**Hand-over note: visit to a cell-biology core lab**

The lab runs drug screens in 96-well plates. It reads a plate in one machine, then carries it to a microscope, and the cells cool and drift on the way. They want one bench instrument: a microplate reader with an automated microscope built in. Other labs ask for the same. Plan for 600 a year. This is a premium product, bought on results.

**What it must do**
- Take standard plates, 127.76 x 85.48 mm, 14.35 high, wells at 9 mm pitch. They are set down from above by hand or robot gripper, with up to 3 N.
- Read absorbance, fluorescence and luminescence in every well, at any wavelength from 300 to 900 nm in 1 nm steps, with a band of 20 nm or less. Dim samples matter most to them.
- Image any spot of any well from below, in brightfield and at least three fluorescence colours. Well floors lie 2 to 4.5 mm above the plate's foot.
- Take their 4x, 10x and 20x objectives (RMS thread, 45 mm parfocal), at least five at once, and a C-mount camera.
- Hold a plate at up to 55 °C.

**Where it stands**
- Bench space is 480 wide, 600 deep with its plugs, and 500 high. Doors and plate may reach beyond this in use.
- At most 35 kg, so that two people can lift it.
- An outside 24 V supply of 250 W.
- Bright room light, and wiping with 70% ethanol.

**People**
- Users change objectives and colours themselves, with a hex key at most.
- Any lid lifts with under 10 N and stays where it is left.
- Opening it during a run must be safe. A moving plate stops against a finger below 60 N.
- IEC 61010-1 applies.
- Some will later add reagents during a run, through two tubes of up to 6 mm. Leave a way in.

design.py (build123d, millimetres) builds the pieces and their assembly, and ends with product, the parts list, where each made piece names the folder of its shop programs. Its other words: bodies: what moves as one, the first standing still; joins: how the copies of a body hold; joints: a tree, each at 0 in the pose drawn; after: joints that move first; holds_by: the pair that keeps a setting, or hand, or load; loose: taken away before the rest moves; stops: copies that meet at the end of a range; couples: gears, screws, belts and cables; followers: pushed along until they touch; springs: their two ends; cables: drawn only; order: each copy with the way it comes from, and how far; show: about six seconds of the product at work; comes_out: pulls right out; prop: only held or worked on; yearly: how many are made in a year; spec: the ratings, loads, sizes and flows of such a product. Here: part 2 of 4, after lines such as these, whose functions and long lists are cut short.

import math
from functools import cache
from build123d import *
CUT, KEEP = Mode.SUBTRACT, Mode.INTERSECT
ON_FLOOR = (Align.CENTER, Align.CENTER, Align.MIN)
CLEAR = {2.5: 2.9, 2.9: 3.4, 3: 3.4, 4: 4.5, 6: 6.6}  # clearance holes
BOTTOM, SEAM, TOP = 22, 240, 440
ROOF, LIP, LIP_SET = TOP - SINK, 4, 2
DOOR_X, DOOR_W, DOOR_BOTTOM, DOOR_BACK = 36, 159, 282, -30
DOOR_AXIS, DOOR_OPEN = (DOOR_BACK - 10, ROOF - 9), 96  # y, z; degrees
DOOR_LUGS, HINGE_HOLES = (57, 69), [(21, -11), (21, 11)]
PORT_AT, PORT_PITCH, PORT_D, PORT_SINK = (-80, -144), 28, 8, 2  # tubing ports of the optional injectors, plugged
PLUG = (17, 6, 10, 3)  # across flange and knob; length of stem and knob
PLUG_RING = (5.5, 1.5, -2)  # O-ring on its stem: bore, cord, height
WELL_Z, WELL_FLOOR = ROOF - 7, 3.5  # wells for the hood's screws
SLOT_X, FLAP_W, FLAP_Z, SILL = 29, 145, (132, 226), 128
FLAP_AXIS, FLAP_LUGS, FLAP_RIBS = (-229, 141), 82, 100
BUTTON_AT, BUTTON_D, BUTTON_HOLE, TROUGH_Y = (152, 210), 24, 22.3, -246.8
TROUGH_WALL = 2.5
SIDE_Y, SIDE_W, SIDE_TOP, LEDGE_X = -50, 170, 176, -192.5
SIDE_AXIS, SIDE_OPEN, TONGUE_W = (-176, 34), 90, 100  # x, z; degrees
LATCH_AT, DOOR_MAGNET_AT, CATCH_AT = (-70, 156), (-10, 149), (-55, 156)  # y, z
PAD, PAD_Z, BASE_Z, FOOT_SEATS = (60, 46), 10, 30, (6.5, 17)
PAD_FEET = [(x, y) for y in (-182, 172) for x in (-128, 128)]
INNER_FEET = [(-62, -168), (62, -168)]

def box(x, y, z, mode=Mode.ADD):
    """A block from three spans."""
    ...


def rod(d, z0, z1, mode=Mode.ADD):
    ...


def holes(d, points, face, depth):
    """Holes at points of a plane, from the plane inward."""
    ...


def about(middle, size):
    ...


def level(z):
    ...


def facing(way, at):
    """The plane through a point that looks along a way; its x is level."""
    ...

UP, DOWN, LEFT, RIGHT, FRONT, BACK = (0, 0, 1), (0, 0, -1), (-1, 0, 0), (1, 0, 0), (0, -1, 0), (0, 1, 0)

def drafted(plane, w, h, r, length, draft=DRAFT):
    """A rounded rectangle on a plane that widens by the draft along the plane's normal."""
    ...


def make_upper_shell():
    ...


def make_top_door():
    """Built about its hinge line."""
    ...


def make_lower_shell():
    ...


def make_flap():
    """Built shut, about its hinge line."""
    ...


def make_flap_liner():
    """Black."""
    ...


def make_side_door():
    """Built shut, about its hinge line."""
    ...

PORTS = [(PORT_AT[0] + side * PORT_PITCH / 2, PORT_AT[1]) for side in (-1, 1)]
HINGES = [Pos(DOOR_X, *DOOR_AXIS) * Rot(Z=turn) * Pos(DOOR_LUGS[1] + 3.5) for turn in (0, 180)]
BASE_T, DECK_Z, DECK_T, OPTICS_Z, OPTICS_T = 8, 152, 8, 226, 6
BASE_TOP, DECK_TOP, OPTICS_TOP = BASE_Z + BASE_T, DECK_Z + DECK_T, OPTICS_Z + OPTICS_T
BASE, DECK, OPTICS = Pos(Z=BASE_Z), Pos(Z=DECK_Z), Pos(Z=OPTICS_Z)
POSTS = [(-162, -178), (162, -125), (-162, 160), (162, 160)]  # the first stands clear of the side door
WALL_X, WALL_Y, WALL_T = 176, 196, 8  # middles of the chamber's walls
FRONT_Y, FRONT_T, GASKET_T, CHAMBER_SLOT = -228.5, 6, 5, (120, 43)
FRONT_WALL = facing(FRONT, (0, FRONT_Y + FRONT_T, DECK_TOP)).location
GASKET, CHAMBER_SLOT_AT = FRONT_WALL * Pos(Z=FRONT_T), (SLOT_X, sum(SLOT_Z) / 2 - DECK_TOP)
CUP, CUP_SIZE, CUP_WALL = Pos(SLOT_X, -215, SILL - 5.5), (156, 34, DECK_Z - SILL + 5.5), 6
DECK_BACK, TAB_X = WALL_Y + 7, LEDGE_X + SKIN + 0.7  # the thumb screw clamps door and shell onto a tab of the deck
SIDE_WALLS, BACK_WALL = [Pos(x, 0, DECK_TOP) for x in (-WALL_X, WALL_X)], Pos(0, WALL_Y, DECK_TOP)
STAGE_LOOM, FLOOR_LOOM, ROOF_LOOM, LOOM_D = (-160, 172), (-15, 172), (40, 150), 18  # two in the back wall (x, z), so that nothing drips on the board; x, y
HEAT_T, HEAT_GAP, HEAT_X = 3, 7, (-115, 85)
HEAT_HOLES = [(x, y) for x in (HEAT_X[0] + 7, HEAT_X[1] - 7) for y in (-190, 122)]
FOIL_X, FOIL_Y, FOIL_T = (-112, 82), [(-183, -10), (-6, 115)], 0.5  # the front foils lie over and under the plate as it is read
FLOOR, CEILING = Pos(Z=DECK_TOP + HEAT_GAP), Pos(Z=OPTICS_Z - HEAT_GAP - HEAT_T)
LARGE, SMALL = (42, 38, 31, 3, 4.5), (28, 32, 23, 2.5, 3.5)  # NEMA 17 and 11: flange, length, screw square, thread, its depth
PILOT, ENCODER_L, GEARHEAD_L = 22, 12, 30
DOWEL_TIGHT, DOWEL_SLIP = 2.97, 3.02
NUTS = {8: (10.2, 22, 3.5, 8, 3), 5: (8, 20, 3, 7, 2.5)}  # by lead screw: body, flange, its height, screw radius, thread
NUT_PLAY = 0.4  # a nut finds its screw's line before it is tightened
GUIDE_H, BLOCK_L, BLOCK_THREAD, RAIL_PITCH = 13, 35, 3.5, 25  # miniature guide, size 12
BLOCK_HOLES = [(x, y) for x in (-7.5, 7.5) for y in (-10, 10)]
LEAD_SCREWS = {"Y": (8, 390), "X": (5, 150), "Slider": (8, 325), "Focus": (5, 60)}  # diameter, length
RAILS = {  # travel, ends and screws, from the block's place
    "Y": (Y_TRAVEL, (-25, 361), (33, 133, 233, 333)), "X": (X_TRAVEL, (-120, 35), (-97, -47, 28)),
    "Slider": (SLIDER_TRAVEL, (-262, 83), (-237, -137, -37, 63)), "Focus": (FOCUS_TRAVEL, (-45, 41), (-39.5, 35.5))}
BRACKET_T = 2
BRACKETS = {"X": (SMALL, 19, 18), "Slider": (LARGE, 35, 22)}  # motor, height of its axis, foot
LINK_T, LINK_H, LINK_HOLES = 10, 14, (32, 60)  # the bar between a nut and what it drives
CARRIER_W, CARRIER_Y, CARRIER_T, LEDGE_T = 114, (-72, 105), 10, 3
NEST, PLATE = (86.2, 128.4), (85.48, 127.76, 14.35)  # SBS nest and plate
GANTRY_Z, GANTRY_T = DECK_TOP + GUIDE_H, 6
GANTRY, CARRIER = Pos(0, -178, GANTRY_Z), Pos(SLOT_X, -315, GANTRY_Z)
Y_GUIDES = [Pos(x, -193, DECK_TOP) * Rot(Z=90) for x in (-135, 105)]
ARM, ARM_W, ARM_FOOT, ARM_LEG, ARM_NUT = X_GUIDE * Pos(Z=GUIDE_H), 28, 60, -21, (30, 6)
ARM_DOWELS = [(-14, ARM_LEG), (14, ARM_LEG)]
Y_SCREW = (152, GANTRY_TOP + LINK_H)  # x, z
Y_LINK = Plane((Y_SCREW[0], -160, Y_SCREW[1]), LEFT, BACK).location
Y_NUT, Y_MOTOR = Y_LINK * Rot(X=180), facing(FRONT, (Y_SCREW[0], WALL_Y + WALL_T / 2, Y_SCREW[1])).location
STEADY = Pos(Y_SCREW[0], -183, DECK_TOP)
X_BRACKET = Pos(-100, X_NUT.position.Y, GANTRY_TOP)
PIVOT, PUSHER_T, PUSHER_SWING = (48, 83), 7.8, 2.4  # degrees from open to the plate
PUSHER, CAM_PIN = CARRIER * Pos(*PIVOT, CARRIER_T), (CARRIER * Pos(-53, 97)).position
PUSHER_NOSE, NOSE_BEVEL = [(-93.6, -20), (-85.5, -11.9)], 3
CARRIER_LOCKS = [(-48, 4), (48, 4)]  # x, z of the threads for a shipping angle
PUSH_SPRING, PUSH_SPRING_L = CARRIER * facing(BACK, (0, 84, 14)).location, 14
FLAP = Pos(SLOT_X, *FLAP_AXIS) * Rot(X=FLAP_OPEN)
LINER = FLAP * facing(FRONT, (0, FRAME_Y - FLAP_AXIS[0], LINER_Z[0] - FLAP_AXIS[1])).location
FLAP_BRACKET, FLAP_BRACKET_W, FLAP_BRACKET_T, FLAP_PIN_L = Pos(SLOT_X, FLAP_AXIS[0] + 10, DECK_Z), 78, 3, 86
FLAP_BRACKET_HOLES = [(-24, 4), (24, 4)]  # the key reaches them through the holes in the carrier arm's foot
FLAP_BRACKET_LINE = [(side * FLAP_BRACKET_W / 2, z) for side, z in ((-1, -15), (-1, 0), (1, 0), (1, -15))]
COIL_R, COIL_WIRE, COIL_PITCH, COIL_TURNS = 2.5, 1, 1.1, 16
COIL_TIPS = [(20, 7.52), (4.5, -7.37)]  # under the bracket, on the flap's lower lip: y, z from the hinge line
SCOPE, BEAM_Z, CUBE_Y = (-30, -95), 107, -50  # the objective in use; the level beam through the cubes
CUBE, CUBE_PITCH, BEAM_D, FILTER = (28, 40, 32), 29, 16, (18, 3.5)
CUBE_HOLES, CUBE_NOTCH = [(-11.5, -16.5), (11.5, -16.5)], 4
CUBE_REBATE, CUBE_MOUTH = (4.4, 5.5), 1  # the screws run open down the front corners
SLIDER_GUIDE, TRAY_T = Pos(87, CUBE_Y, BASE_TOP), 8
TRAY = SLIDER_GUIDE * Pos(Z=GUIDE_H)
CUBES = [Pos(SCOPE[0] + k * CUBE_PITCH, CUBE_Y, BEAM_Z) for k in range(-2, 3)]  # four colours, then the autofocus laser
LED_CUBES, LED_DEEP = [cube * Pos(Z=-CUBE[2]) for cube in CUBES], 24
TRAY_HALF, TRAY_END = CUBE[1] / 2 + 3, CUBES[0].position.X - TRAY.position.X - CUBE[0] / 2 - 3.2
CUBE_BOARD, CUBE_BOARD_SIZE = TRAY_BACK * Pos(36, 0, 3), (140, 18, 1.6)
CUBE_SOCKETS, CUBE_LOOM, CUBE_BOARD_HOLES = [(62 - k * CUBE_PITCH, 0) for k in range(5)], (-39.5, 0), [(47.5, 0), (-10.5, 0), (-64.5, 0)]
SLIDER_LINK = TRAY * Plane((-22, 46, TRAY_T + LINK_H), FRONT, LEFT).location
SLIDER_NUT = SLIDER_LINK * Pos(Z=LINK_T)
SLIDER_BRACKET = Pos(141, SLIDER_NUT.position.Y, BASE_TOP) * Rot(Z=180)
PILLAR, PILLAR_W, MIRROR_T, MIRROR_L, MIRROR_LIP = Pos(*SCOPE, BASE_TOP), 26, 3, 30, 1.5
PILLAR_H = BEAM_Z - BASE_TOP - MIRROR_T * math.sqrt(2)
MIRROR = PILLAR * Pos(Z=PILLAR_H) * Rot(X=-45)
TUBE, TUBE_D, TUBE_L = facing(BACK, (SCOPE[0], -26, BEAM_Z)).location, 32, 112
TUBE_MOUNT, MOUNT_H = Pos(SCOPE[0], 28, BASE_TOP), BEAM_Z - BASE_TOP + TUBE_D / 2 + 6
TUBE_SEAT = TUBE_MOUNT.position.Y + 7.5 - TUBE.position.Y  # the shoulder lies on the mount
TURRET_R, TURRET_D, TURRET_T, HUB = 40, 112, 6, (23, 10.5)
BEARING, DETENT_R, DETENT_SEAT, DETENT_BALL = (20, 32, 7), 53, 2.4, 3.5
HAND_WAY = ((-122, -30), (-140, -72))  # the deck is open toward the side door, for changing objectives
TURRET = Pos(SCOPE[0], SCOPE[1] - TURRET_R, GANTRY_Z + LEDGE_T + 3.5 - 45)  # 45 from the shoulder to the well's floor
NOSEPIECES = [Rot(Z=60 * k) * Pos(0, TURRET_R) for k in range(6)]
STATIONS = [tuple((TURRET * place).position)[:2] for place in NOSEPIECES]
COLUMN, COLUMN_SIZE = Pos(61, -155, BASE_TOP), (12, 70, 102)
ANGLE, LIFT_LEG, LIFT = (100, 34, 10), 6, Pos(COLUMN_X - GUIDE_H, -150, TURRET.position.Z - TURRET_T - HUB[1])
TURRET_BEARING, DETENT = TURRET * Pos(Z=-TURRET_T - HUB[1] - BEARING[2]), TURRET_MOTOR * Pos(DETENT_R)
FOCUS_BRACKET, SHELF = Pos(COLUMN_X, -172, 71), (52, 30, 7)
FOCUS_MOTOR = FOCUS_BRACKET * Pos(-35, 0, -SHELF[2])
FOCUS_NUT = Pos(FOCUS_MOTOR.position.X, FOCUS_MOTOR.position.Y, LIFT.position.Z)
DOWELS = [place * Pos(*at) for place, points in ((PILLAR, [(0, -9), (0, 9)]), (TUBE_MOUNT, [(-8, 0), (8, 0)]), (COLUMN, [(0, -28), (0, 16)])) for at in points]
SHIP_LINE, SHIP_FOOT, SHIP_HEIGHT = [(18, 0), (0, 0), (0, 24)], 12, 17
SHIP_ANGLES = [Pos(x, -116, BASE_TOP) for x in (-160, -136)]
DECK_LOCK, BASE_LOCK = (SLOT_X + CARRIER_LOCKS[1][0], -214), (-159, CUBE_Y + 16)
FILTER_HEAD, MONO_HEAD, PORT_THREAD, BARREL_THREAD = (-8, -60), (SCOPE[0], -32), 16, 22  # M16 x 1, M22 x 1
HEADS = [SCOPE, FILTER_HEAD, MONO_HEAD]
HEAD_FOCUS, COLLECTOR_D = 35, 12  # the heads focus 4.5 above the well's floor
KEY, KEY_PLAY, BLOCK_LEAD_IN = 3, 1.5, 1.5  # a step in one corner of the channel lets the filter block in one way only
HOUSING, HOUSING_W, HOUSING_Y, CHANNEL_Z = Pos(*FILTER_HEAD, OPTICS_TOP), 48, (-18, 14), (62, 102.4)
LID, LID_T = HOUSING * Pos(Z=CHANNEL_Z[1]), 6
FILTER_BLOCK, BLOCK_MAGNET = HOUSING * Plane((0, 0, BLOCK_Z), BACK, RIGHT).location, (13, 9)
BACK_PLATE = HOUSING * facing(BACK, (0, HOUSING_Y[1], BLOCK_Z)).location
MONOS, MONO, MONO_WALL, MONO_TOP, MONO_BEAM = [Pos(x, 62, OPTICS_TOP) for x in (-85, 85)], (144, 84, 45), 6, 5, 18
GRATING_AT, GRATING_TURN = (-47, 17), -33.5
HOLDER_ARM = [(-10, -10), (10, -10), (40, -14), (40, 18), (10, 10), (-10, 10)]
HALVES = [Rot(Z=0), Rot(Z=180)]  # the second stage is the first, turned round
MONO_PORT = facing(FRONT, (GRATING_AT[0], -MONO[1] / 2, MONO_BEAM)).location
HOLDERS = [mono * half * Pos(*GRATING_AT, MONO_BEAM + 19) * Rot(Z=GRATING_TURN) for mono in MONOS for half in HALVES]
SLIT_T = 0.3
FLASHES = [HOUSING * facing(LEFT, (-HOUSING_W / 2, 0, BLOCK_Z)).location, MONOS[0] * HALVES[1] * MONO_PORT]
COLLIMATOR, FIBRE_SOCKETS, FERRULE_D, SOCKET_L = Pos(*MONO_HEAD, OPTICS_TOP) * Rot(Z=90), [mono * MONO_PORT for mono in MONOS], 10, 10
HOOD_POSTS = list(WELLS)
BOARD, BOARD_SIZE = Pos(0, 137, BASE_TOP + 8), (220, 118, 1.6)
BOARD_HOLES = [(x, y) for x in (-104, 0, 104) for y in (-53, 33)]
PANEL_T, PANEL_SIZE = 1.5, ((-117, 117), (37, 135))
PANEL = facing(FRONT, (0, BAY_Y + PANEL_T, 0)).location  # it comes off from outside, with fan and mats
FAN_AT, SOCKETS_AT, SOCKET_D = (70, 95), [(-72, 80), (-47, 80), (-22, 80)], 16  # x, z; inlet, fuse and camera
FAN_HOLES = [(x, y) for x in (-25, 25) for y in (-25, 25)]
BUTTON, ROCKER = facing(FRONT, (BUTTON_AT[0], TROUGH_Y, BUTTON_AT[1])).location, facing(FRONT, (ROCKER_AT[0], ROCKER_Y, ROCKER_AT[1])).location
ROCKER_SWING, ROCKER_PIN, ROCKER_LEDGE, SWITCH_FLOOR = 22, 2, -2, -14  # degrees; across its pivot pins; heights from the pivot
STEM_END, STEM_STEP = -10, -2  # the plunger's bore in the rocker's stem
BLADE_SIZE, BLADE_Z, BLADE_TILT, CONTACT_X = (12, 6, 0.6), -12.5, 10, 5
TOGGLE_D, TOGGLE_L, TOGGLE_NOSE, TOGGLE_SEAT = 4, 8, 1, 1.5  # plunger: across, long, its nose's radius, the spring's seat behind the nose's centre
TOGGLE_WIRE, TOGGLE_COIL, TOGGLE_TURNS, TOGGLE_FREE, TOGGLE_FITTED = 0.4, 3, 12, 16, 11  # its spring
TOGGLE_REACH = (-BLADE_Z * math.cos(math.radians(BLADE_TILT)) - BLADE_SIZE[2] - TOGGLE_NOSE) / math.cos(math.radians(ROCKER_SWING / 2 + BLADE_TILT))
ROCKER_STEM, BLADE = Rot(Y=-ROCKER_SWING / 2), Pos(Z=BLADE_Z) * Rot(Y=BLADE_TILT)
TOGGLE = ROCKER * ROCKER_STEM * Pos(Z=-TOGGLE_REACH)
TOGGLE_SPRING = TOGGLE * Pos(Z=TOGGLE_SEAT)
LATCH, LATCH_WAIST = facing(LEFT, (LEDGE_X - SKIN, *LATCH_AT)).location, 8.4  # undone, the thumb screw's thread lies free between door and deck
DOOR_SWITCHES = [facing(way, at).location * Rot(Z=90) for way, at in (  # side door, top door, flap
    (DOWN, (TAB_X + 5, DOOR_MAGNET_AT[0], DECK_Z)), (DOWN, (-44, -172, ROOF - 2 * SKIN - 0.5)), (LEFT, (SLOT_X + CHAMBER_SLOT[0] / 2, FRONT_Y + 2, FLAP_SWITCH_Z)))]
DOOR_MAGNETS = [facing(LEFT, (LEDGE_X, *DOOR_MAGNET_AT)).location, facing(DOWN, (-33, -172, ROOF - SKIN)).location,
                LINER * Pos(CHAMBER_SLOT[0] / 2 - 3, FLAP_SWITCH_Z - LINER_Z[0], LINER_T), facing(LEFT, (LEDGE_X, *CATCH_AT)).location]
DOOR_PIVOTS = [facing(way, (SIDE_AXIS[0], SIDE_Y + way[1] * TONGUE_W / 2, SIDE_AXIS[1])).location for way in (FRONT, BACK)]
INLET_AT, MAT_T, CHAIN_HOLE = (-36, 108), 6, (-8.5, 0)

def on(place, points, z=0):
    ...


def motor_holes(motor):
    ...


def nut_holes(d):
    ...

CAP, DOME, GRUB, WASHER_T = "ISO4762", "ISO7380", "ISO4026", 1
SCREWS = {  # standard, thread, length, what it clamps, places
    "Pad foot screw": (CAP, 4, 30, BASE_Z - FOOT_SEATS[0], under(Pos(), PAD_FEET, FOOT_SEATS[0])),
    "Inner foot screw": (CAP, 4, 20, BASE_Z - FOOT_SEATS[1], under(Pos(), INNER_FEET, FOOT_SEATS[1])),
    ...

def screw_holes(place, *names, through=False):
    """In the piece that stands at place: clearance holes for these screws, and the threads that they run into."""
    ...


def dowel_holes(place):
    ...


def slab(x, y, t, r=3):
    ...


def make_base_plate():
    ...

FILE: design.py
def make_stage_deck():
    with BuildPart() as part:
        add(slab((-186, 186), (FRONT_Y, DECK_BACK), DECK_T, 4))
        add(slab((TAB_X, -180), (LATCH_AT[0] - 8, DOOR_MAGNET_AT[0] + 10), DECK_T, 1))
        add(slab(*HAND_WAY, DECK_T, 8), mode=CUT)
        for d, at in ((TURRET_D, tuple(TURRET.position)[:2]), (PORT_THREAD, MONO_HEAD), (4, DECK_LOCK)):
            holes(d, [at], level(DECK_T), DECK_T)
        screw_holes(DECK, "Deck post screw", "Lower wall screw", "Floor screw", "Y rail screw", "Steady screw", "Flap bracket screw", "Sensor screw", through=True)
        screw_holes(DECK, "Chain screw")
        for d, (y, z), deep in ((4, LATCH_AT, 9), (6.1, CATCH_AT, 3)):
            holes(d, [(0, 0)], facing(LEFT, (TAB_X, y, z - DECK_Z)), deep)
    return part.part


def make_optics_deck():
    with BuildPart() as part:
        add(slab((-182, 182), (-229, DECK_BACK), OPTICS_T, 8))
        for d, points in ((BARREL_THREAD, HEADS), (LOOM_D, [ROOF_LOOM]), (3.97, [(CAM_PIN.X, CAM_PIN.Y)])):
            holes(d, points, level(OPTICS_T), OPTICS_T)
        screw_holes(OPTICS, "Upper wall screw", "Ceiling screw", "Housing screw", "Monochromator screw", "Hood post screw", through=True)
    return part.part


def make_side_wall():
    with BuildPart() as part:
        box(about(0, WALL_T), (FRONT_Y + FRONT_T, WALL_Y - WALL_T / 2), (0, OPTICS_Z - DECK_TOP))
        screw_holes(SIDE_WALLS[0], "Lower wall screw", "Upper wall screw", "Front wall screw")
    return part.part


def make_back_wall():
    with BuildPart() as part:
        box(about(0, 2 * WALL_X + WALL_T), about(0, WALL_T), (0, OPTICS_Z - DECK_TOP))
        for d, (x, z) in ((PILOT + 0.5, Y_SCREW), (LOOM_D, STAGE_LOOM), (LOOM_D, FLOOR_LOOM)):
            holes(d, [(x, z - DECK_TOP)], facing(FRONT, (0, -WALL_T / 2, 0)), WALL_T)
        screw_holes(BACK_WALL, "Lower wall screw", "Upper wall screw", "Y motor screw")
    return part.part


def slotted(x, z, t, r):
    """A plate across the chamber's front, with the carrier's slot."""
    with BuildPart() as part:
        add(slab(x, z, t, r))
        with BuildSketch(), Locations(CHAMBER_SLOT_AT):
            RectangleRounded(*CHAMBER_SLOT, 1.5)
        extrude(amount=t, mode=CUT)
    return part.part


def make_front_wall():
    with BuildPart() as part:
        add(slotted(about(0, 2 * WALL_X + 12), (0, OPTICS_Z - DECK_TOP), FRONT_T, 0.5))
        screw_holes(FRONT_WALL, "Front wall screw")
    return part.part


def make_slot_gasket():
    """Black foam, squeezed between the front wall and the shell's frame."""
    return slotted(about(SLOT_X, CUP_SIZE[0] + 2), (-DECK_T, OPTICS_Z - DECK_TOP - 2), GASKET_T, 1)


def make_door_seal():
    """Black foam on the base plate, between the ends of the kerb; the side door shuts against it."""
    with BuildPart() as part:
        add(slab((-185.3, -166), about(0, SIDE_W - 2), GASKET_T, 1))
        add(slab((-176, -160), about(0, 30), GASKET_T, 1), mode=CUT)  # for the slider's guide
    return part.part


def cup_forms():
    w, d, h = CUP_SIZE
    return drafted(level(0), w, d, 3, h, 2), drafted(facing(UP, (0, -CUP_WALL, CUP_WALL)), FLAP_W, d, 3, h - CUP_WALL, 2)


def make_hinge_cup():
    """Black foam under the deck; its rim presses on the shell, and shuts in the light that passes the flap's hinge."""
    outside, hollow = cup_forms()
    with BuildPart() as part:
        add(outside)
        add(hollow, mode=CUT)
    return part.part


def post(d, length, thread, deep):
    with BuildPart() as part:
        rod(d, 0, length)
        chamfer(part.edges().filter_by(GeomType.CIRCLE), 0.5)
        rod(thread, 0, deep, CUT)
        rod(thread, length - deep, length, CUT)
    return part.part


@cache
def make_deck_post():
    return post(16, DECK_Z - BASE_TOP, 6, 14)


@cache
def make_hood_post():
    return post(12, WELL_Z - WELL_FLOOR - OPTICS_TOP, 4, 10)


FLOOR_OPENINGS = [*[(25, at) for at in STATIONS], (COLLECTOR_D + 0.2, MONO_HEAD)]  # the turret sinks before it turns
CEILING_OPENINGS = [(28, at) for at in HEADS]


def heated_plate(place, screws, openings):
    """It grows 0.3 when hot, within the play of its screws."""
    with BuildPart() as part:
        add(slab(HEAT_X, (-200, 130), HEAT_T))
        for d, at in openings:
            holes(d, [at], level(HEAT_T), HEAT_T)
        screw_holes(place, screws)
    return part.part


def make_heated_floor():
    return heated_plate(FLOOR, "Floor screw", FLOOR_OPENINGS)


def make_heated_ceiling():
    return heated_plate(CEILING, "Ceiling screw", CEILING_OPENINGS)


def folded(points, t, width):
    """A strip along y, bent to an inner radius of one thickness; the points (x, z) follow its outer face."""
    with BuildPart() as part:
        with BuildLine(Plane.XZ):
            FilletPolyline(*points, radius=2 * t)
        make_brake_formed(t, width, side=Side.RIGHT)
    return Pos(Y=-part.part.center(CenterOf.BOUNDING_BOX).Y) * part.part


def bracket_line(axis):
    motor, height, foot = BRACKETS[axis]
    return [(foot, 0), (0, 0), (0, height + motor[0] / 2 + 2)]


def motor_bracket(axis, place):
    motor, height, _ = BRACKETS[axis]
    with BuildPart() as part:
        add(folded(bracket_line(axis), BRACKET_T, motor[0] + 4))
        holes(PILOT + 0.5, [(0, height)], facing(RIGHT, (BRACKET_T, 0, 0)), BRACKET_T)
        screw_holes(place, f"{axis} motor screw", f"{axis} bracket screw")
    return part.part


def make_x_bracket():
    return motor_bracket("X", X_BRACKET)


def make_slider_bracket():
    return motor_bracket("Slider", SLIDER_BRACKET)


def make_focus_bracket():
    """A thick angle: the whole focus axis stands on it."""
    w, h, t = SHELF
    with BuildPart() as part:
        box((-w, 0), (-16, 16), (-t, 0))
        box((-t, 0), (-16, 16), (-h, 0))
        holes(PILOT + 0.5, [(0, 0)], FOCUS_BRACKET.inverse() * FOCUS_MOTOR * Pos(Z=t), t)
        screw_holes(FOCUS_BRACKET, "Focus motor screw", "Focus bracket screw")
    return part.part


@cache
def make_shipping_angle():
    with BuildPart() as part:
        add(folded(SHIP_LINE, BRACKET_T, 14))
        holes(CLEAR[4], [(SHIP_FOOT, 0)], level(BRACKET_T), BRACKET_T)
        holes(CLEAR[4], [(0, SHIP_HEIGHT)], facing(RIGHT, (BRACKET_T, 0, 0)), BRACKET_T)
    return part.part


def make_flap_bracket():
    with BuildPart() as part:
        add(folded(FLAP_BRACKET_LINE, FLAP_BRACKET_T, 28))
        holes(3.2, [(-10, FLAP_AXIS[1] - DECK_Z)], facing(RIGHT, (FLAP_BRACKET_W / 2, 0, 0)), FLAP_BRACKET_W)
        holes(3, FLAP_BRACKET_HOLES, level(0), FLAP_BRACKET_T)
    return part.part


def make_flap_pin():
    """Knurled at the end that goes in last."""
    with BuildPart() as part:
        Cylinder(1.5, FLAP_PIN_L)
    return part.part


def coil():
    """The flap spring as it sits: where its coil starts, how far it winds (degrees), and its legs' lengths."""
    turn = [math.degrees(math.atan2(z, y) + side * math.acos(COIL_R / math.hypot(y, z))) for (y, z), side in zip(COIL_TIPS, (1, -1))]
    return turn[0], 360 * COIL_TURNS + (turn[1] - turn[0]) % 360, [math.sqrt(y * y + z * z - COIL_R ** 2) for y, z in COIL_TIPS]


def make_flap_spring():
    _, wound, legs = coil()
    with BuildPart() as part:
        with BuildLine() as path:
            turns = Helix(COIL_PITCH, COIL_PITCH * wound / 360, COIL_R)
            first = Line((COIL_R, -legs[0]), turns @ 0)
            PolarLine(turns @ 1, legs[1], direction=Vector(UP).cross(turns @ 1).normalized())
        with BuildSketch(Plane(first @ 0, z_dir=first % 0)):
            Circle(COIL_WIRE / 2)
        sweep(path=path.wire())
    return part.part


def make_rear_panel():
    with BuildPart() as part:
        add(slab(*PANEL_SIZE, PANEL_T))
        screw_holes(PANEL, "Panel screw", "Fan screw")
        with BuildSketch():
            with Locations(*SOCKETS_AT):
                Circle(SOCKET_D / 2 + 0.1)
            with Locations((0, BOARD.position.Z + 7.5)):  # USB type B
                RectangleRounded(14, 13, 1)
            with Locations(FAN_AT):
                for k in range(-3, 4):
                    with Locations((7 * k, 0)):
                        SlotOverall(2 * round(math.sqrt(27 ** 2 - (7 * k) ** 2)), 4, 90)
            with Locations(INLET_AT), GridLocations(7, 0, 18, 1):
                SlotOverall(28, 4, 90)
        extrude(amount=PANEL_T, mode=CUT)
    return part.part


def bare_board(size, points):
    with BuildPart() as part:
        add(slab(about(0, size[0]), about(0, size[1]), size[2]))
        holes(3.2, points, level(size[2]), size[2])
    return part.part


def make_control_board():
    return bare_board(BOARD_SIZE, BOARD_HOLES)


def make_cube_board():
    """Rides on the tray, with a socket for each LED cube."""
    return bare_board(CUBE_BOARD_SIZE, CUBE_BOARD_HOLES)


def make_carrier():
    w, l = NEST
    with BuildPart() as part:
        add(slab(about(0, CARRIER_W), CARRIER_Y, CARRIER_T, 2))
        with BuildSketch(level(LEDGE_T)):  # SBS nest with relieved corners, gripper notches and room for the pusher
            Rectangle(w, l)
            with GridLocations(w - 3, l - 3, 2, 2):
                Circle(3.5)
            with Locations((0, -16)), GridLocations(0, 44, 1, 2):
                RectangleRounded(CARRIER_W - 10, 22, 3.5)
            with Locations((-43, 70)):
                RectangleRounded(18, 26.5, 3.5)
        extrude(amount=CARRIER_T, mode=CUT)
        add(drafted(level(CARRIER_T - 1), w, l, 3, 1, 45), mode=CUT)  # lead-in
        add(slab(about(0, w - 7), about(0, l - 7), LEDGE_T, 4), mode=CUT)
        box(about(0, 70), (CARRIER_Y[0], 0), (LEDGE_T + 2, CARRIER_T), CUT)  # the front wall is low in its middle
        holes(4, CARRIER_LOCKS, facing(FRONT, (0, CARRIER_Y[0], 0)), 7)
        holes(DOWEL_SLIP, ARM_DOWELS, CARRIER.inverse() * ARM, GUIDE_H + GANTRY_T)
        holes(4, [PIVOT], level(CARRIER_T), CARRIER_T)
        screw_holes(CARRIER, "Carrier screw", through=True)
    return part.part


def spring_seat(place):
    """A drilled pocket for an end of the pusher's spring, in the piece that stands at place."""
    with BuildPart() as part:
        with BuildSketch(Plane.XZ):
            Polygon((0, -1.2), (2.2, 0.12), (2.2, PUSH_SPRING_L - 0.12), (0, PUSH_SPRING_L + 1.2), align=None)
        revolve(axis=Axis.Z)
    return place.inverse() * PUSH_SPRING * part.part


def make_pusher():
    """Built about its pivot. Its slanted nose presses the plate's corner both ways."""
    with BuildPart() as part:
        with BuildSketch() as lever:
            Polygon((0, 4), (-86, 4), (-86, 22), (-104, 22), (-104, 16), (-96, 16), (-96, -20), *PUSHER_NOSE, (-85.5, -4), (0, -4), align=None)
            Circle(6)
            for corner in ((-86, 4), (-96, 16), (-85.5, -4), (-4.5, 4), (-4.5, -4)):
                fillet(lever.vertices().sort_by_distance(corner)[0], 2.5)
        extrude(amount=PUSHER_T)
        with BuildSketch():
            add(lever.sketch)
            with Locations((-85.5, -8)):
                Rectangle(20, 20, align=Align.MAX, mode=KEEP)
        extrude(amount=-6.5)
        with BuildSketch(facing((1, 1, 0), (*PUSHER_NOSE[0], PUSHER_T))):  # lead-in for a plate that comes down off centre
            Polygon((-1, -NOSE_BEVEL - 1), (NOSE_BEVEL + 1, 1), (-1, 1), align=None)
        extrude(amount=15, both=True, mode=CUT)
        rod(5.03, 0, PUSHER_T, CUT)
        add(spring_seat(PUSHER), mode=CUT)
    return part.part


def make_pusher_spring():
    with BuildPart() as part:
        rod(4, 0, PUSH_SPRING_L)
        rod(3, 0, PUSH_SPRING_L, CUT)
    return part.part


def make_carrier_arm():
    """Sits on the X block."""
    x, (y, z), low = about(0, ARM_W), ARM_NUT, GANTRY_Z + CARRIER_T - ARM.position.Z
    with BuildPart() as part:
        box(x, (ARM_LEG, y + 12), (low, z + 11))
        box(about(0, ARM_FOOT), about(ARM_LEG, 10), (low, z + 11))
        fillet([e for e in part.edges().filter_by(Axis.Z) if abs(e.center().X) < ARM_W and e.center().Y < 0], 6.5)
        box(about(0, ARM_FOOT), (ARM_LEG + 5, y - 12), (low, 0), CUT)
        box(about(0, ARM_FOOT), (ARM_LEG - 5, y - 12), (6, z + 11), CUT)
        holes(DOWEL_SLIP, ARM_DOWELS, level(6), 6 - low)
        holes(NUTS[5][0] + NUT_PLAY, [ARM_NUT], facing(RIGHT, (x[1], 0, 0)), ARM_W)
        screw_holes(ARM, "Arm screw", "Carrier screw", "X nut screw")
        add(spring_seat(ARM), mode=CUT)
    return part.part


def make_gantry():
    with BuildPart() as part:
        add(slab((-150, 133), (-30, 30), GANTRY_T))
        add(slab((-169, -140), (8, 30), GANTRY_T))  # ear for the drag chain
        screw_holes(GANTRY, "Gantry screw", "X rail screw", "X bracket screw", "Y link screw", "Sensor screw", "Chain screw", through=True)
    return part.part


@cache
def make_nut_link():
    with BuildPart() as part:
        box((-LINK_H, LINK_HOLES[1] + 8), (-LINK_H, LINK_H), (0, LINK_T))
        rod(NUTS[8][0] + NUT_PLAY, 0, LINK_T, CUT)
        screw_holes(SLIDER_LINK, "Slider nut screw", through=True)
        screw_holes(SLIDER_LINK, "Slider link screw")
    return part.part


def make_screw_steady():
    """Catches the long screw's free end if it whips; it is no bearing."""
    height = Y_SCREW[1] - DECK_TOP
    with BuildPart() as part:
        box((-13, 13), (-5, 5), (0, height + 11))
        holes(9, [(0, height)], facing(FRONT, (0, -5, 0)), 10)
        screw_holes(STEADY, "Steady screw")
    return part.part


def make_cube_tray():
    end, half = TRAY_END, TRAY_HALF
    with BuildPart() as part:
        box((end, 18), (-half, half), (0, TRAY_T))
        box((end, end + 3), (-half, half), (TRAY_T, TRAY_T + 4))
        for y in (-half, half - 2.8):
            box((end + 12, end + 3 + 5 * CUBE_PITCH), (y, y + 2.8), (TRAY_T, TRAY_T + 4))
        screw_holes(TRAY, "Tray screw", "Slider link screw", "Cube screw", through=True)
        screw_holes(TRAY, "Cube board screw", "Chain screw")
        holes(4, [(0, 0)], facing(LEFT, (end, BASE_LOCK[1] - CUBE_Y, SHIP_HEIGHT - GUIDE_H)), 7)
    return part.part


def cube_body(front):
    """About the crossing of its beams: light comes from -z, goes to the sample along -y, and back out along +y."""
    w, d, h = CUBE
    with BuildPart() as part:
        box((front, w / 2), about(0, d), about(0, h))
        for face, deep in ((facing(BACK, (0, d / 2, 0)), d), (facing(DOWN, (0, 0, -h / 2)), h / 2)):
            holes(BEAM_D, [(0, 0)], face, deep)
            holes(FILTER[0] + 0.1, [(0, 0)], face, FILTER[1])
        with BuildSketch(Plane.YZ.offset(w / 2)):  # slot for the dichroic
            SlotCenterToCenter(22, 7, -45)
        extrude(amount=-24, mode=CUT)
    return part.part


def rebates(top):
    """Down a cube's two front corners, from this height."""
    w, deep = CUBE_REBATE
    with BuildSketch(facing(FRONT, (0, -CUBE[1] / 2, top - 25)), mode=Mode.PRIVATE) as corners, GridLocations(CUBE[0] - 2 * w + 10, 0, 2, 1):
        RectangleRounded(10, 50, 3)
    return extrude(corners.sketch, -deep, mode=Mode.PRIVATE)


@cache
def make_filter_cube():
    with BuildPart() as part:
        add(cube_body(-CUBE[0] / 2))
        add(drafted(facing(FRONT, (0, CUBE_MOUTH - CUBE[1] / 2, 0)), BEAM_D, BEAM_D, BEAM_D / 2, CUBE_MOUTH, 45), mode=CUT)
        add(rebates(CUBE[2] / 2 - 2 * CUBE_NOTCH), mode=CUT)
        with BuildSketch(level(CUBE[2] / 2)), Locations(*[(x + math.copysign(2, x), y - 2.5) for x, y in CUBE_HOLES]):
            RectangleRounded(12, 12, 3.5)
        extrude(amount=-CUBE_NOTCH, mode=CUT)
        screw_holes(CUBES[0], "Cube screw")
    return part.part


@cache
def make_led_cube():
    with BuildPart() as part:
        Box(*CUBE)
        holes(BEAM_D + 0.1, [(0, 0)], level(CUBE[2] / 2), LED_DEEP)
        holes(4.5, [(0, -4)], facing(BACK, (0, CUBE[1] / 2, 0)), CUBE[1] / 2)  # for the lead
        add(rebates(CUBE[2] / 2 + 5), mode=CUT)
    return part.part


def make_mirror_pillar():
    with BuildPart() as part:
        Box(PILLAR_W, PILLAR_W, 2 * PILLAR_H, align=ON_FLOOR)
        split(bisect_by=Plane(PILLAR.inverse() * MIRROR).offset(MIRROR_LIP), keep=Keep.BOTTOM)
        with Locations(PILLAR.inverse() * MIRROR):  # the mirror stands on a lip
            box(about(0, 2 * PILLAR_W), (-MIRROR_L, MIRROR_L / 2), (0, MIRROR_T), CUT)
        screw_holes(PILLAR, "Pillar screw")
        dowel_holes(PILLAR)
    return part.part


def make_tube_mount():
    with BuildPart() as part:
        Box(48, 15, MOUNT_H, align=ON_FLOOR)
        holes(TUBE_D, [(0, BEAM_Z - BASE_TOP)], facing(FRONT, (0, -7.5, 0)), 15)
        screw_holes(TUBE_MOUNT, "Mount screw", "Tube set screw")
        dowel_holes(TUBE_MOUNT)
    return part.part


def make_lens_tube():
    with BuildPart() as part:
        rod(TUBE_D - 0.04, 0, TUBE_SEAT)
        rod(TUBE_D + 3, TUBE_SEAT, TUBE_L)
        rod(23.8, TUBE_L, TUBE_L + 1.5)
        rod(25.4, TUBE_L + 1.5, TUBE_L + 4)  # C-mount male
        rod(20, 0, TUBE_L + 4, CUT)
        rod(25.1, 0, 8, CUT)
    return part.part


def make_focus_column():
    with BuildPart() as part:
        Box(*COLUMN_SIZE, align=ON_FLOOR)
        screw_holes(COLUMN, "Focus rail screw", "Focus bracket screw", "Sensor screw", through=True)
        screw_holes(COLUMN, "Column screw")
        dowel_holes(COLUMN)
    return part.part


def make_focus_lift():
    w, h, t = ANGLE
    with BuildPart() as part:
        box((-w, 0), (-36, 36), (-t, 0))
        box((-LIFT_LEG, 0), (-36, 36), (-h, 0))
        for d, place, deep in ((BEARING[1] + 0.02, TURRET, BEARING[2]), (BEARING[1] - 4, TURRET, BEARING[2] + 1), (PILOT + 0.02, TURRET, t),
                               (NUTS[5][0] + NUT_PLAY, FOCUS_NUT, t), (6, DETENT, t)):
            holes(d, [tuple(place.position - LIFT.position)[:2]], level(0), deep)
        screw_holes(LIFT, "Lift screw", "Turret motor screw", "Focus nut screw", through=True)
    return part.part

def make_turret():
    """Its hub stands on the bearing; a sprung ball drops into one of six seats."""
    shoulder = -TURRET_T - HUB[1]
    with BuildPart() as part:
        rod(TURRET_D, -TURRET_T, 0)
        rod(HUB[0], shoulder, -TURRET_T)
        rod(BEARING[0] + 0.01, shoulder - BEARING[2], shoulder)
        rod(5, shoulder - BEARING[2], 0, CUT)
        holes(20.32, NOSEPIECES, level(0), TURRET_T)  # RMS nosepiece
        holes(DETENT_SEAT, PolarLocations(DETENT_R, 6).local_locations, level(0), TURRET_T)
        screw_holes(TURRET, "Turret set screw")
    return part.part


# ---------------------------------------------------------------- reader
@cache
def make_lens_barrel():
    with BuildPart() as part:
        rod(26, -HEAT_GAP - HEAT_T, 0)
        rod(BARREL_THREAD - 1.6, 0, 2)
        rod(BARREL_THREAD, 2, OPTICS_T)
        rod(PORT_THREAD, -HEAT_GAP - HEAT_T, OPTICS_T, CUT)
        rod(20.1, -HEAT_GAP - HEAT_T, -5, CUT)
    return part.part


def make_filter_housing():
    with BuildPart() as part:
        box(about(0, HOUSING_W), HOUSING_Y, (0, CHANNEL_Z[1]))
        box(about(0, CUBE[2] + 0.4), HOUSING_Y, CHANNEL_Z, CUT)
        box((CUBE[2] / 2 + 0.2 - KEY, CUBE[2] / 2 + 0.2), HOUSING_Y, (CHANNEL_Z[0], CHANNEL_Z[0] + KEY))
        rod(BEAM_D - 1, 0, CHANNEL_Z[0], CUT)
        holes(PORT_THREAD, [(0, 0)], HOUSING.inverse() * FLASHES[0], 10)
        screw_holes(HOUSING, "Housing screw", "Lid screw", "Back plate screw")
    return part.part


def make_filter_lid():
    with BuildPart() as part:
        add(slab(about(0, HOUSING_W), HOUSING_Y, LID_T, 1))
        rod(PORT_THREAD, 0, LID_T, CUT)
        screw_holes(LID, "Lid screw")
    return part.part


def make_back_plate():
    with BuildPart() as part:
        add(slab(about(0, HOUSING_W), (-22, 20), 3))
        screw_holes(BACK_PLATE, "Back plate screw")
    return part.part


def make_filter_block():
    w, d, h = CUBE
    with BuildPart() as part:
        add(cube_body(-44))
        chamfer(part.faces().sort_by(Axis.X)[-1].outer_wire().edges(), BLOCK_LEAD_IN)
        box((-44, w / 2), (-d / 2, KEY + KEY_PLAY - d / 2), (h / 2 - KEY - KEY_PLAY, h / 2), CUT)
        for z in (-h / 2, h / 2 - 3):  # finger grooves
            box((-40, -24), about(0, d), (z, z + 3), CUT)
        holes(6.1, [BLOCK_MAGNET], facing(RIGHT, (w / 2, 0, 0)), 3)
    return part.part


@cache
def make_monochromator():
    """Two rooms, open below, each with a concave grating between two slits. Fixed slits of 1 mm"""
    w, d, h = MONO
    with BuildPart() as part:
        Box(w, d, h, align=ON_FLOOR)
        for half in HALVES:
            add(half * slab((MONO_WALL - w / 2, -2), about(0, d - 2 * MONO_WALL), h - MONO_TOP, 8.5), mode=CUT)
            holes(PILOT + 0.5, [GRATING_AT], half * Pos(Z=h), MONO_TOP)
            holes(PORT_THREAD, [(0, 0)], half * MONO_PORT, MONO_WALL)
        box((-2, 2), (-7, 7), (0, MONO_BEAM + 6), CUT)
        screw_holes(MONOS[0], "Grating motor screw", "Monochromator screw")
    return part.part


@cache
def make_slit():
    with BuildPart() as part:
        add(slab((-10, 10), (-MONO_BEAM, 12), SLIT_T, 0.5))
        box((-0.5, 0.5), (-4, 4), (0, SLIT_T), CUT)
    return part.part


@cache
def make_grating_holder():
    """As the grating turns, the arm draws the order filter's two zones across the beam to the middle slit."""
    with BuildPart() as part:
        with BuildSketch():
            Polygon(*HOLDER_ARM, align=None)
        extrude(amount=-9)
        box((-10, -6), (-10, 10), (-29, 0))  # the grating's face lies on the axis
        rod(5, -9, 0, CUT)
        screw_holes(HOLDERS[0], "Grating set screw")
    return part.part


@cache
def make_fibre_socket():
    """Tapped right across, so that one hole for the set screw ends up on top."""
    with BuildPart() as part:
        rod(PORT_THREAD, -5.5, -1.5)
        rod(PORT_THREAD - 1.6, -1.5, 0)
        rod(20, 0, SOCKET_L)
        rod(FERRULE_D + 0.03, -5.5, SOCKET_L, CUT)
        holes(3, [(0, 0)], facing(BACK, (0, 10, SOCKET_L / 2)), 20)
    return part.part


@cache
def make_port_plug():
    with BuildPart() as part:
        rod(PLUG[0], 0, PORT_SINK)
        rod(PLUG[1], PORT_SINK, PORT_SINK + PLUG[3])
        rod(PORT_D - 0.2, -PLUG[2], 0)
        chamfer([part.edges().filter_by(GeomType.CIRCLE).sort_by(Axis.Z)[k] for k in (0, -1)], 0.5)
        add(turned((PORT_D, *about(PLUG_RING[2], 2)), bore=PLUG_RING[0]), mode=CUT)
    return part.part


# ---------------------------------------------------------------- bought pieces
@cache
def screw(standard, d, length):
    with BuildPart() as part:
        rod(d, -length, 0)
        top, key = 0, {2.5: 2, 2.9: 2, 3: 2.5, 4: 3, 6: 5}[d]
        if standard == CAP:
            rod({2.5: 4.5, 3: 5.5, 4: 7}[d], 0, top := d)
        elif standard != GRUB:
            across, top = {2.9: (5.5, 2.4), 3: (5.7, 1.65), 4: (7.6, 2.2), 6: (10.5, 3.3)}[d]
            rod(across, 0, top)
            fillet(part.edges().sort_by(Axis.Z)[-1], 0.8 * top)
        with BuildSketch(level(top)):
            RegularPolygon(key / 2 * (1 if standard == CAP else 0.6 if standard == GRUB else 0.8), 6, major_radius=False)
        extrude(amount=-0.45 * d, mode=CUT)
    return part.part


def screws(name):
    return [place * screw(*SCREWS[name][:3]) for place in SCREWS[name][4]]


def washers(name):
    return [place * turned((5.6, -WASHER_T, 0), bore=3.1) for place in SCREWS[name + " screw"][4]]


@cache
def turned(*steps, bore=0):
    """A round bought piece from (diameter, from, to) steps."""
    with BuildPart() as part:
        for step in steps:
            rod(*step)
        if bore:
            rod(bore, -100, 100, CUT)
    return part.part


@cache
def cuboid(x, y, z):
    with BuildPart() as part:
        box(x, y, z)
    return part.part


def rail(axis):
    travel, ends, places = RAILS[axis]
    stops = (travel[0] - BLOCK_L / 2 - 2, travel[1] + BLOCK_L / 2 + 2)
    row = [(x, 0) for k in range(-1, 14) if ends[0] + 4 < (x := places[0] + k * RAIL_PITCH) < ends[1] - 4 and min(abs(x - s) for s in stops) > 5]
    with BuildPart() as part:
        box(ends, (-6, 6), (0, 8))
        holes(3.5, row, level(8), 8)
        holes(6, row, level(8), 4.5)
        with Locations(*[(x, 0) for x in stops]):
            rod(4, 8, 12)
    return part.part


@cache
def guide_block():
    with BuildPart() as part:
        box(about(0, BLOCK_L), (-13.5, 13.5), (3, GUIDE_H))
        box(about(0, BLOCK_L), (-6.02, 6.02), (3, 8.02), CUT)
        holes(3, BLOCK_HOLES, level(GUIDE_H), BLOCK_THREAD)
    return part.part


@cache
def stepper(motor, encoder=False, gearhead=0):
    size, length, _, thread, deep = motor
    with BuildPart() as part:
        box(about(0, size), about(0, size), (-gearhead - length, -gearhead))
        box(about(0, size), about(0, size), (-8, 0))
        chamfer(part.edges().filter_by(Axis.Z), size / 14)
        rod(PILOT, -gearhead - length - ENCODER_L * encoder, 2)
        rod(size - 1, -gearhead - 1, 0)
        rod(8.05, -15, 2, CUT)
        holes(thread, motor_holes(motor), level(0), deep)
    return part.part


def lead_screw(d, length):
    return turned((8, -15, 2), (d, 2, length))


@cache
def flatted_shaft(length):
    with BuildPart() as part:
        add(lead_screw(4.98, length))
        box((2, 3), (-3, 3), (5, length), CUT)
    return part.part


@cache
def lead_nut(d):
    across, flange, t, _, thread = NUTS[d]
    with BuildPart() as part:
        add(turned((across, -8, 0), (flange, 0, t), bore=d))
        holes(CLEAR[thread], nut_holes(d), level(t), t)
    return part.part


@cache
def sensor():
    with BuildPart() as part:
        box((-8, 8), (-5, 5), (0, 6))
        holes(CLEAR[3], [(3, 0)], level(6), 6)
    return part.part


@cache
def chain_end():
    with BuildPart() as part:
        box((-12, 5), (-4, 4), (0, 2))
        box((-4, 5), (-4, 4), (0, 11))
        holes(6.5, [(0, 6.5)], facing(RIGHT, (5, 0, 0)), 9)
        holes(CLEAR[3], [CHAIN_HOLE], level(2), 2)
    return part.part


def foil(y, openings=()):
    with BuildPart() as part:
        add(slab(FOIL_X, y, FOIL_T))
        for d, at in openings:
            holes(d + 3, [at], level(FOIL_T), FOIL_T)
    return part.part


@cache
def nut():
    with BuildPart() as part:
        with BuildSketch():
            RegularPolygon(3.5, 6, major_radius=False)
            Circle(2, mode=CUT)
        extrude(amount=3.2)
    return part.part


def plunger():
    with BuildPart() as part:
        rod(6, 0, 20)
        rod(DETENT_BALL + 0.1, 16, 20, CUT)
    return part.part


def module(d, length):
    """A lamp, detector or collimator with an M16 x 1 nose."""
    return turned((PORT_THREAD, -5.5, 0), (d, 0, length))


def collimator():
    with BuildPart() as part:
        add(module(20, 30))
        rod(FERRULE_D + 0.03, 14, 30, CUT)
        holes(3, [(0, 0)], facing(BACK, (0, 10, 30 - SOCKET_L / 2)), 10)
    return part.part


def objective(length):
    return turned((20.32, -4.5, 0), (23, 0, length - 6), (15, length - 6, length))  # RMS objective


def camera():
    with BuildPart() as part:
        Box(40, 40, 42, align=ON_FLOOR)
        rod(25.4, 0, 17.526, CUT)  # C-mount female, down to the sensor
    return part.part


def microplate():
    w, l, h = PLATE
    with BuildPart() as part:
        add(slab(about(0, w), about(0, l), 2.41, 3.18))
        add(slab(about(0, 82), about(0, 124), h))
        add(slab(about(0, 79), about(0, 121), 2.3), mode=CUT)
        with GridLocations(9, 9, 8, 12):  # wells 96
            rod(6.9, 3.5, h, CUT)
    return part.part


def barbs(half, panel):
    """Two catches behind a panel, on a body that is pushed into it."""
    with BuildPart() as part:
        for side in (-1, 1):
            with BuildSketch(Plane.XZ):
                Polygon((side * (half - 1), -panel), (side * (half + 0.6), -panel), (side * (half - 1), -panel - 6), align=None)
            extrude(amount=1.5, both=True)
    return part.part


def socket():
    with BuildPart() as part:
        add([turned((SOCKET_D, -20, 0), (20, 0, 2)), barbs(SOCKET_D / 2, PANEL_T)])
        rod(11, -8, 2, CUT)
    return part.part


def fuse_holder():
    with BuildPart() as part:
        add([turned((SOCKET_D, -28, 0), (20, 0, 2), (12, 2, 7)), barbs(SOCKET_D / 2, PANEL_T)])
        box((-0.5, 0.5), (-4, 4), (5.5, 7), CUT)
    return part.part


def button_body():
    with BuildPart() as part:
        add([turned((22, -12, 0), (BUTTON_D, 0, 1)), barbs(BUTTON_HOLE / 2, TROUGH_WALL + 0.1)])
        rod(18.4, -8, 1, CUT)
    return part.part


def rocker_body():
    with BuildPart() as part:
        add([slab((-12.5, 12.5), (-8.5, 8.5), 2, 1.5), cuboid((-10.9, 10.9), (-6.9, 6.9), (-16, 0)), barbs(11, 2.4)])
        box((-9.6, 9.6), (-5.2, 5.2), (ROCKER_LEDGE, 2), CUT)  # its two ledges stop the rocker
        box((-7, 7), (-5.2, 5.2), (SWITCH_FLOOR, 2), CUT)
        holes(ROCKER_PIN + 0.1, [(0, 0)], Plane.XZ.offset(6.2), 12.4)
        with BuildSketch(Plane.XZ):  # the middle terminal's edge, and two horns that keep the blade on it
            Polygon((-0.6, SWITCH_FLOOR), (0.6, SWITCH_FLOOR), (0, BLADE_Z), align=None)
        extrude(amount=BLADE_SIZE[1] / 2, both=True)
        for side in (-1, 1):
            box((-0.4, 0.4), about(side * BLADE_SIZE[1] / 2, 1.8), (SWITCH_FLOOR, BLADE_Z + 1.5))
            with Locations(Pos(Z=BLADE_Z) * Rot(Y=side * BLADE_TILT) * Pos(side * CONTACT_X, 0, -1)):  # the load's contact; the open blade's rest
                Sphere(1)
    return part.part


def rocker():
    with BuildPart() as part:
        with BuildSketch(Plane.XZ):
            Polygon((-8, ROCKER_LEDGE), (8, ROCKER_LEDGE), (8, 5.5), (0, 3), (-8, 2.2), align=None)
        extrude(amount=5.1, both=True)
        split(bisect_by=Plane(Rot(Y=-ROCKER_SWING)).offset(ROCKER_LEDGE))
        with Locations(Plane.XZ):
            rod(ROCKER_PIN, -6, 6)
        with Locations(ROCKER_STEM):
            rod(TOGGLE_D + 2, STEM_END, 0)
            rod(TOGGLE_D + 0.1, STEM_END, STEM_STEP, CUT)
            rod(TOGGLE_COIL + 0.2, STEM_STEP, TOGGLE_SEAT + TOGGLE_FITTED - TOGGLE_REACH, CUT)
    return part.part


def rocker_plunger():
    with BuildPart() as part:
        Sphere(TOGGLE_NOSE)
        rod(TOGGLE_D, 0, TOGGLE_L)
        chamfer(part.edges().filter_by(GeomType.CIRCLE).group_by(SortBy.RADIUS)[-1].sort_by(Axis.Z)[0], 0.8)
        rod(TOGGLE_COIL + 0.2, TOGGLE_SEAT, TOGGLE_L, CUT)
    return part.part


def contact_blade():
    with BuildPart() as part:
        Box(*BLADE_SIZE, align=ON_FLOOR)
        with GridLocations(0, BLADE_SIZE[1], 1, 2):
            Box(1.2, 2, BLADE_SIZE[2], align=ON_FLOOR, mode=CUT)
    return part.part


@cache
def hinge_leaf():
    with BuildPart() as part:
        box((10, 26), (-15, 15), (-6, -4))
        box((0, 26), (-4, 4), (-4, 4))
        holes(4.05, [(0, 0)], facing(LEFT, (0, 0, 0)), 10)
        holes(CLEAR[2.9], HINGE_HOLES, level(-4), 2)
    return part.part


def fan():
    with BuildPart() as part:
        add(slab((-30, 30), (-30, 30), 15, 4))
        rod(57, 0, 15, CUT)
        rod(26, 0, 15)
        with PolarLocations(20, 4), Locations((0, 0, 1)):
            Box(20, 3, 2)
        holes(4.3, FAN_HOLES, level(15), 15)
    return part.part


@cache
def foot(d, height, seat):
    with BuildPart() as part:
        rod(d, 0, height)
        fillet(part.edges().sort_by(Axis.Z)[0], d / 4)
        rod(CLEAR[4], 0, height, CUT)
        rod(8, 0, seat, CUT)
    return part.part


@cache
def grommet(t):
    """Plugs are pushed through its membrane, which closes round the leads."""
    with BuildPart() as part:
        add(turned((LOOM_D + 4, -1.5, 0), (LOOM_D, 0, t), (LOOM_D + 4, t, t + 1.5), bore=8))
        rod(LOOM_D - 3, -0.5, t + 1.5, CUT)
    return part.part


def dichroic():
    return Rot(X=-45) * cuboid((-10, 13), (-11, 11), (-3.5, 2.5))


FILTER_SEATS = [facing(DOWN, (0, 0, FILTER[1] - CUBE[2] / 2)).location, facing(BACK, (0, CUBE[1] / 2 - FILTER[1], 0)).location]
COIL_L = COIL_PITCH * coil()[1] / 360
FLAP_SPRING = Plane((SLOT_X - COIL_L / 2, *FLAP_AXIS), BACK, RIGHT).location * Rot(Z=coil()[0])
FLAP_TIPS = [(SLOT_X + x, FLAP_AXIS[0] + y, FLAP_AXIS[1] + z) for x, (y, z) in zip((-COIL_L / 2, COIL_L / 2), COIL_TIPS)]

if __name__ == "__main__":
    assembly = Compound(children=[
        Pos() * make_upper_shell(),  # Upper shell-1
        Pos() * make_lower_shell(),  # Lower shell-1
        Pos(DOOR_X, *DOOR_AXIS) * make_top_door(),  # Top door-1
        *[place * hinge_leaf() for place in HINGES],  # Hinge leaf
        *[place * Rot(Y=90) * turned((4, -18, 10)) for place in HINGES],  # Hinge shaft
        *[Pos(*at, ROOF - PORT_SINK) * make_port_plug() for at in PORTS],  # Port plug
        *[Pos(*at, ROOF - PORT_SINK + PLUG_RING[2]) * Solid.make_torus(sum(PLUG_RING[:2]) / 2, PLUG_RING[1] / 2) for at in PORTS],  # Plug ring
        FLAP * make_flap(),  # Flap-1
        LINER * make_flap_liner(),  # Flap liner-1
        FLAP_BRACKET * make_flap_bracket(),  # Flap bracket-1
        Pos(SLOT_X, *FLAP_AXIS) * Rot(Y=90) * make_flap_pin(),  # Flap pin-1
        FLAP_SPRING * make_flap_spring(),  # Flap spring-1
        *[facing(way, (SLOT_X, *FLAP_AXIS)).location * turned((5, 10.5, 35.5), bore=3.2) for way in (LEFT, RIGHT)],  # Spring spacer
        Pos(SIDE_AXIS[0], SIDE_Y, SIDE_AXIS[1]) * make_side_door(),  # Side door-1
        *[place * turned((3, -6, 0), (4, 0, 5), (7, 5, 8)) for place in DOOR_PIVOTS],  # Door pivot
        LATCH * turned((4, -12, -LATCH_WAIST), (3, -LATCH_WAIST, 0), (12, 0, 7)),  # Thumb screw-1
        facing(RIGHT, (TAB_X, *CATCH_AT)).location * turned((6, 0, 3)),  # Catch magnet-1
        *[place * cuboid((-8, 8), (-5, 5), (0, 6)) for place in DOOR_SWITCHES],  # Door switch
        *[place * turned((6, 0, 2)) for place in DOOR_MAGNETS],  # Door magnet
        *[Pos(*at) * foot(16, PAD_Z, FOOT_SEATS[0]) for at in PAD_FEET],  # Pad foot
        *[Pos(*at) * foot(20, BOTTOM, FOOT_SEATS[1]) for at in INNER_FEET],  # Inner foot
        BUTTON * button_body(),  # Eject switch-1
        BUTTON * turned((18.2, -7, 0)),  # Eject button-1
        ROCKER * rocker_body(),  # Power switch-1
        ROCKER * rocker(),  # Rocker-1
        TOGGLE * rocker_plunger(),  # Rocker plunger-1
        TOGGLE_SPRING * turned((TOGGLE_COIL, 0, TOGGLE_FITTED), bore=TOGGLE_COIL - 2 * TOGGLE_WIRE),  # Rocker spring-1
        ROCKER * BLADE * contact_blade(),  # Contact blade-1
        BASE * make_base_plate(),  # Base plate-1
        *[place * Pos(Z=-6) * turned((3, 0, 12)) for place in DOWELS],  # Base dowel
        *[place * make_shipping_angle() for place in SHIP_ANGLES],  # Shipping angle
        *[Pos(*at, BASE_TOP) * make_deck_post() for at in POSTS],  # Deck post
        DECK * make_stage_deck(),  # Stage deck-1
        *[place * make_side_wall() for place in SIDE_WALLS],  # Side wall
        BACK_WALL * make_back_wall(),  # Back wall-1
        FRONT_WALL * make_front_wall(),  # Front wall-1
        GASKET * make_slot_gasket(),  # Slot gasket-1
        CUP * make_hinge_cup(),  # Hinge cup-1
        Pos(0, SIDE_Y, BASE_TOP) * make_door_seal(),  # Door seal-1
        OPTICS * make_optics_deck(),  # Optics deck-1
        *[Pos(*at, OPTICS_TOP) * make_hood_post() for at in HOOD_POSTS],  # Hood post
        *[facing(BACK, (x, WALL_Y - WALL_T / 2, z)).location * grommet(WALL_T) for x, z in (STAGE_LOOM, FLOOR_LOOM)],  # Grommet
        OPTICS * Pos(*ROOF_LOOM) * grommet(OPTICS_T),  # Roof grommet-1
        FLOOR * make_heated_floor(),  # Heated floor-1
        CEILING * make_heated_ceiling(),  # Heated ceiling-1
        *[place * turned((8, 0, HEAT_GAP), bore=3.2) for z in (DECK_TOP, OPTICS_Z - HEAT_GAP) for place in on(Pos(), HEAT_HOLES, z)],  # Heater spacer
        FLOOR * Pos(Z=-FOIL_T) * foil(FOIL_Y[0], FLOOR_OPENINGS),  # Floor foil-1
        CEILING * Pos(Z=HEAT_T) * foil(FOIL_Y[0], CEILING_OPENINGS),  # Ceiling foil-1
        *[place * foil(FOIL_Y[1]) for place in (FLOOR * Pos(Z=-FOIL_T), CEILING * Pos(Z=HEAT_T))],  # Rear foil
        FLOOR * Pos(*MONO_HEAD) * turned((COLLECTOR_D, 0, HEAT_T)),  # Collecting lens-1
        *[place * rail("Y") for place in Y_GUIDES],  # Y rail
        *[place * guide_block() for place in Y_GUIDES],  # Y block
        Y_MOTOR * stepper(LARGE),  # Y motor-1
        Y_MOTOR * lead_screw(*LEAD_SCREWS["Y"]),  # Y lead screw-1
        STEADY * make_screw_steady(),  # Screw steady-1
        GANTRY * make_gantry(),  # Gantry-1
        *[place * make_nut_link() for place in (Y_LINK, SLIDER_LINK)],  # Nut link
        *[place * lead_nut(8) for place in (Y_NUT, SLIDER_NUT)],  # Large nut
